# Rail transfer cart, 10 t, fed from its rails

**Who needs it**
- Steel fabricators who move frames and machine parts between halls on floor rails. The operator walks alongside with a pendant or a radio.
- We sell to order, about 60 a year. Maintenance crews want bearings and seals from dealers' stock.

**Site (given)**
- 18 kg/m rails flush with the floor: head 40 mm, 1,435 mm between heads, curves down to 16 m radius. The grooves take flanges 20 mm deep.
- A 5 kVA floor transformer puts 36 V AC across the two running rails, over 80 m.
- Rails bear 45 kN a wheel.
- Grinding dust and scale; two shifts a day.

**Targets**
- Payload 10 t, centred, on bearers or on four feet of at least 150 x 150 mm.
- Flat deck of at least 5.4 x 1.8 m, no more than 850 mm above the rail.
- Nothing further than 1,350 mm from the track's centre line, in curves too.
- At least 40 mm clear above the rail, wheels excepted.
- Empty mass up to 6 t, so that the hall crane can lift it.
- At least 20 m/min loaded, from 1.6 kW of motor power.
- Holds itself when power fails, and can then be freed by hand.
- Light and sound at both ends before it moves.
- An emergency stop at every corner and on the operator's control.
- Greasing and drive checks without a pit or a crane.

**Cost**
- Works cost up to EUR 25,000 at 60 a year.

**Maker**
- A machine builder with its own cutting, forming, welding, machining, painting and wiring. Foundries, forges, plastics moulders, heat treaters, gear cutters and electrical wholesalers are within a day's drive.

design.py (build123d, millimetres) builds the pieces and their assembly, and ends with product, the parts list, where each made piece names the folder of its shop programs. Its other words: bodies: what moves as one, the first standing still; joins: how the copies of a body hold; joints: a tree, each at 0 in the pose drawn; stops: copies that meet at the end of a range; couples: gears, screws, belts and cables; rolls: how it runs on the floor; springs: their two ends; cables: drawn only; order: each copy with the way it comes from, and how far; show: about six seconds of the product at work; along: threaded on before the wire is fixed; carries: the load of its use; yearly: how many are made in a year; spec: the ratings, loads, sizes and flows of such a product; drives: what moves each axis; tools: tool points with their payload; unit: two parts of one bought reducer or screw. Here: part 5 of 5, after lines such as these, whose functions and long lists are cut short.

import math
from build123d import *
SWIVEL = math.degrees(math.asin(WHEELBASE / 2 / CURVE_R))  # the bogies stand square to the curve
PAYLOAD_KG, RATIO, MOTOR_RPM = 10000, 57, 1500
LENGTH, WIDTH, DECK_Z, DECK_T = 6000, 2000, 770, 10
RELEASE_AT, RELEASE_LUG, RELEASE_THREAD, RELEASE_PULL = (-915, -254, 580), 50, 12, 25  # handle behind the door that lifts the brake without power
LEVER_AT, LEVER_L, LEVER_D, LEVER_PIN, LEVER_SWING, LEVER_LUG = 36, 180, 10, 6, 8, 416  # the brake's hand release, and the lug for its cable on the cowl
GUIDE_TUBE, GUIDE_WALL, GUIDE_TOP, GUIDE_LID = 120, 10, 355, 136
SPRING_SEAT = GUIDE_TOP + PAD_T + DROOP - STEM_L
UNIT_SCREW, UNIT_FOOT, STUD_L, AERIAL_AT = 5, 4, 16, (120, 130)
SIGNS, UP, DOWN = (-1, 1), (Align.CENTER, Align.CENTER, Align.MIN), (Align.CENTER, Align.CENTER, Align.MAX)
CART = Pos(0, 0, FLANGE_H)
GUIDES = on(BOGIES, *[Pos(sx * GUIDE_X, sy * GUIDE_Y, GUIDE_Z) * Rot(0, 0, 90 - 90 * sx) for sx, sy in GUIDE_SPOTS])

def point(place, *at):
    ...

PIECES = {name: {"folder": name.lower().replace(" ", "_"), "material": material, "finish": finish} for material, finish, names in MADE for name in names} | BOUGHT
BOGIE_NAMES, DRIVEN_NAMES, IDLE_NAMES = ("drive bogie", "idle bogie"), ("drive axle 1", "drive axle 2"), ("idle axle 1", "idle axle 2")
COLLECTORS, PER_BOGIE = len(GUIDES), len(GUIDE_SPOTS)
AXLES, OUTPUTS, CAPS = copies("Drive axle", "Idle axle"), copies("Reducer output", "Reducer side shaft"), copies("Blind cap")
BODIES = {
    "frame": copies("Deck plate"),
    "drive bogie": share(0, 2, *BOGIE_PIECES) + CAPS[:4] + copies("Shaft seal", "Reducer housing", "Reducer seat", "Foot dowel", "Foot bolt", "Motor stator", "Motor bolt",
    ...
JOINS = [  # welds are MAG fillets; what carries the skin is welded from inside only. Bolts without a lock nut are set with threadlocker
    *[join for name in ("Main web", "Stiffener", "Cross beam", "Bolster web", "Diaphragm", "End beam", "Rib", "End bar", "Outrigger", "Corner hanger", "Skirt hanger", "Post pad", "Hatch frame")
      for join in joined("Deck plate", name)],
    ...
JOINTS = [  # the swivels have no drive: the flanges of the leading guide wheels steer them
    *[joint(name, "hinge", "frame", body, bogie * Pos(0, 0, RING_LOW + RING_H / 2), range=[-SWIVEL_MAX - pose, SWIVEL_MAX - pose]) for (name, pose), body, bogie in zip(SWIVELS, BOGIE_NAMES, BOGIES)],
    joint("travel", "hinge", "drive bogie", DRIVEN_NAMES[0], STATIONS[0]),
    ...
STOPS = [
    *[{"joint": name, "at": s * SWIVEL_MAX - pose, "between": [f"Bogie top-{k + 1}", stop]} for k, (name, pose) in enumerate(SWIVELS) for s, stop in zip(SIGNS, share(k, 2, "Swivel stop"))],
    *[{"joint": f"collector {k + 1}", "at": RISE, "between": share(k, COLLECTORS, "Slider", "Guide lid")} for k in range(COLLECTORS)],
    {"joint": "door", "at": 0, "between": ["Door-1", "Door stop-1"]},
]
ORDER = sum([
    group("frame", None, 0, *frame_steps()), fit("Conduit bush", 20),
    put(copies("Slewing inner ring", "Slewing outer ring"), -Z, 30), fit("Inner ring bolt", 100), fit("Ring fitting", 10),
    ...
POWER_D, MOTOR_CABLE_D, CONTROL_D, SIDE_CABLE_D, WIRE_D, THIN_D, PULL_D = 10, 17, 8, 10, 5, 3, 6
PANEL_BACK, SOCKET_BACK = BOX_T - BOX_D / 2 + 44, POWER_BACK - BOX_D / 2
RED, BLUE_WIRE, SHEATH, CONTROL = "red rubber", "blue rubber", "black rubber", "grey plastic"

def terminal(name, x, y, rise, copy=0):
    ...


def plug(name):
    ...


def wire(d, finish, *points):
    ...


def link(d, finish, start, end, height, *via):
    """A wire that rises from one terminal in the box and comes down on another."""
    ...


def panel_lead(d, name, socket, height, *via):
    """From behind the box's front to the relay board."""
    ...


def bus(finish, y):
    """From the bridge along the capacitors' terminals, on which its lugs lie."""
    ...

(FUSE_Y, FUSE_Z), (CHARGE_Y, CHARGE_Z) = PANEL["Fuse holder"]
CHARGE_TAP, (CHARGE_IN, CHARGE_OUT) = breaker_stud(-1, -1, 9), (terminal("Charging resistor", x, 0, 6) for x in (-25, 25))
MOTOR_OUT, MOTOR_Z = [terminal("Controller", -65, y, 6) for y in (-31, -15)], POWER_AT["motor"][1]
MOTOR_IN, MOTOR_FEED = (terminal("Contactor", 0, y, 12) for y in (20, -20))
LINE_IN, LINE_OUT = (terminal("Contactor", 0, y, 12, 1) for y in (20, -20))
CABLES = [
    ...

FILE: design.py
    wire(THIN_D, SHEATH, CHARGE_TAP, (-300, *CHARGE_TAP[1:]), (-300, -36, 80), (-300, CHARGE_Y + 6, 112), (-335, CHARGE_Y + 6, CHARGE_Z), (PANEL_BACK, CHARGE_Y + 6, CHARGE_Z)),
    wire(THIN_D, SHEATH, (PANEL_BACK, CHARGE_Y - 6, CHARGE_Z), (-335, CHARGE_Y - 6, CHARGE_Z), (-305, CHARGE_Y - 6, 160), (-200, CHARGE_Y - 6, 160), (-130, 13, 160), (*CHARGE_IN[:2], 160), CHARGE_IN),
    wire(THIN_D, SHEATH, CHARGE_OUT, (*CHARGE_OUT[:2], 60), (110, -20, 80), (70, -34, LINE_OUT[2] - 6), (LINE_OUT[0] + 8, LINE_OUT[1], LINE_OUT[2] - 6)),
    *bus(RED, -16), *bus(BLUE_WIRE, 16),
    link(POWER_D, RED, terminal("Capacitor", -15, -16, 4), terminal("Controller", 65, -35, 6), 158),
    link(POWER_D, BLUE_WIRE, terminal("Capacitor", -15, 16, 4), terminal("Controller", 65, 35, 6), 158),
    wire(CONTROL_D, SHEATH, MOTOR_OUT[1], (*MOTOR_OUT[1][:2], 112), (-60, MOTOR_IN[1], 112), MOTOR_IN),
    wire(CONTROL_D, SHEATH, MOTOR_FEED, (-60, MOTOR_FEED[1], 112), (-230, MOTOR_FEED[1], 112), (-320, MOTOR_OUT[1][1], MOTOR_Z - 6), (SOCKET_BACK, MOTOR_OUT[1][1], MOTOR_Z - 6)),
    wire(CONTROL_D, SHEATH, MOTOR_OUT[0], (*MOTOR_OUT[0][:2], 100), (-310, MOTOR_OUT[0][1] + 1, 112), (SOCKET_BACK, MOTOR_OUT[0][1] + 1, MOTOR_Z + 6)),
    *[link(WIRE_D, SHEATH, terminal("Controller", 25 - 5 * s, 45, 6), terminal("Resistor", 25 * s, 0, 6), 85, (-135 - 5 * s, 27 + 5 * s), (270, 27 + 5 * s)) for s in SIGNS],
    # in the box: control
    wire(THIN_D, RED, terminal("Controller", 56, -35, 3), (-130, -127, 72), (-200, -75, 72), (-280, FUSE_Y - 6, 72), (-290, FUSE_Y - 6, FUSE_Z), (PANEL_BACK, FUSE_Y - 6, FUSE_Z)),
    wire(THIN_D, RED, (PANEL_BACK, FUSE_Y + 6, FUSE_Z), (-305, FUSE_Y + 6, FUSE_Z), (-305, -25, 58), (-305, 35, 58), (-20, 35, 58), (*terminal("Converter", -55, -28, 6)[:2], 58), terminal("Converter", -55, -28, 6)),
    link(THIN_D, BLUE_WIRE, terminal("Capacitor", 0, 16, 4), terminal("Converter", -55, -14, 6), 135),
    link(WIRE_D, CONTROL, terminal("Converter", -55, 20, 6), plug("supply"), 70),
    link(CONTROL_D, CONTROL, terminal("Receiver", 0, -25, 6), plug("receiver"), 150),
    wire(THIN_D, SHEATH, terminal("Receiver", 20, 18, 6), (*terminal("Receiver", 20, 18, 6)[:2], AERIAL_AT[1]), (-PANEL_BACK, *AERIAL_AT)),
    link(WIRE_D, CONTROL, terminal("Contactor", -20, 0, 0), plug("motor contactor"), 130, (-60, -80), (plug("motor contactor")[0], -80)),
    link(WIRE_D, CONTROL, terminal("Contactor", -20, 0, 0, 1), plug("line contactor"), 120),
    link(WIRE_D, CONTROL, terminal("Controller", -20, 45, 6), plug("controller"), 100),
    panel_lead(WIRE_D, "Key switch", "key", 85), panel_lead(WIRE_D, "Panel lamp", "lamp", 95), panel_lead(WIRE_D, "brake", "brake", 72, (-290, -90), (-285, -5), (-193, 20)),
    panel_lead(CONTROL_D, "far end", "far end", 88), panel_lead(CONTROL_D, "side", "side", 55, (-220, 110)), panel_lead(CONTROL_D, "near end", "near end", 60, (-270, 155), (-170, 155)),
]

WHEEL_SPEED = 6 * MOTOR_RPM / RATIO  # degrees a second; 25 m/min
product = {
    "name": "Rail transfer cart, 10 t, fed from its rails",
    "yearly": 60,
    "pieces": PIECES,
    "bodies": BODIES,
    "joins": JOINS,
    "joints": JOINTS,
    "stops": STOPS,
    "couples": [{"follows": "motor", "drive": "travel", "ratio": RATIO, "between": ["Reducer input-1", "Reducer output-1"], "unit": True},
                # as on the straight, where the differential's drag washer holds; in the curve it slips, and the two wheels differ by 9%
                {"follows": "second wheel", "drive": "travel", "ratio": 1, "between": OUTPUTS[::-1], "unit": True},
                {"follows": "brake lever", "drive": "release", "ratio": LEVER_SWING / RELEASE_PULL, "cable": True}],
    "springs": [{"copy": f"Collector spring-{k + 1}", "from": [f"collector {k + 1}", point(guide, 0, 0, SPRING_SEAT)], "to": [BOGIE_NAMES[k // PER_BOGIE], point(guide, 0, 0, GUIDE_TOP)]} for k, guide in enumerate(GUIDES)],
    "rolls": {"along": [0, 1, 0], "driven_by": "travel",
              "wheels": [["travel", "Wheel-1"], ["second wheel", "Wheel-2"], *[[name, f"Wheel-{k + 3}"] for k, name in enumerate(IDLE_NAMES)], *[[f"guide wheel {k + 1}", f"Guide wheel-{k + 1}"] for k in range(COLLECTORS)]]},
    "drives": [{"joint": "travel", "by": ["Motor stator-1", "Motor rotor-1"], "rated": 490, "peak": 1200, "speed": round(WHEEL_SPEED), "brake": True}],  # both wheels together
    "tools": [{"on": "Deck plate-1", "at": point(CART, 0, 0, DECK_Z), "payload_kg": PAYLOAD_KG}],
    "carries": [{"on": ["Deck plate-1"], "newtons": 9.81 * PAYLOAD_KG}],  # spread over bearers, or over four feet of 150 square at least, never on one point
    # Supply rails
    #   36 V AC, 139 A from the floor transformer: rails, eight guide wheels and brushes, 25 mm2 leads, two plugs, two-pole 125 A breaker, line contactor, 200 A bridge
    #     while the line contactor is open, a second 5 A panel fuse and a 4.7 ohm PTC resistor across it charge the capacitors and the controller's own link: 11 A at most, 190 J
    #     if the bridge or a capacitor fails short, the PTC takes 276 W for 2.2 s and then cuts off to a few watts
    #   33 to 49 V DC from the bridge and three capacitors: 25 mm2 wires straight to the controller; 1.5 mm2 through the 5 A panel fuse to the converter
    #     the controller draws 55 A at most, which is 123 A in the line and 110 A of ripple; so it gives the peak torque up to a quarter of full speed
    #   24 V DC, 4.2 A from the converter: relay board, fused at 4 A. Every lead ends there in an MSTB plug with coding pegs of its own; only the sockets are drawn
    # Drivers and inputs
    #   motor, 55 A and 150 A peak: four-quadrant controller, limited to 36 V, by a 2 x 16 mm2 cable through the near slewing ring. It starts 2 s after a command, and stops on a ramp
    #     the motor contactor lies between controller and motor, so it closes without current
    #   braking resistor, 27 A at 60 V: the controller's chopper; it takes the 1.3 kJ of the loaded cart
    #   brake, 1.25 A: relay K5, which the controller drops at standstill, by a 4 x 1 mm2 cable to the motor's terminal box, and a 2 x 1 mm2 lead from there
    #     that cable's other pair takes the motor's thermal switch to the controller's enable
    #     without power the handle behind the door lifts it. The fan sits on the motor's shaft; there is no encoder
    #   stop chain, 3 A: five stop buttons, the pendant's stop, the key switch and the radio's stop, in series; it carries the current of both contactor coils and the brake itself
    #   contactor coils, 0.4 A each, and lamp: relay K1, which holds itself; after any break it needs the start button, and takes that only while no direction is given
    #     the start signal passes the mirror contacts of both contactors, so a welded one bars the next start
    #   directions: relays K2 and K3, which lock each other out; a limit switch breaks the coil of its own direction's relay
    #   beacons, limit switches and corner stop buttons: one 6 x 1 mm2 cable to each end; the beacons sound from the command until the brake is shut
    #   the stop button at the plain side's far corner: 2 x 1 mm2 along the main beam, in series with the one in the middle of that side
    #   the stop button at the door side's drive-end corner: 2 x 1 mm2 under the frame, in series with the one at the plain side's drive-end corner
    #   pendant (10 x 1 mm2 to its socket in the plain skirt) or receiver: the key switch and relay K4 feed only one of them
    "cables": CABLES,
    "order": ORDER,
    "show": [
        {"move": {"travel": -150, "drive swivel": SWIVEL, "idle swivel": -SWIVEL}, "seconds": 1.5},
        {"move": {"travel": -420}, "seconds": 2},
        {"move": {"travel": -150}, "seconds": 2},
        {"move": {"travel": 0, "drive swivel": 0, "idle swivel": 0}, "seconds": 1.5},
    ],
    "spec": {"volts": 36, "watts": 1600,
             "grams": 5_000_000},
}
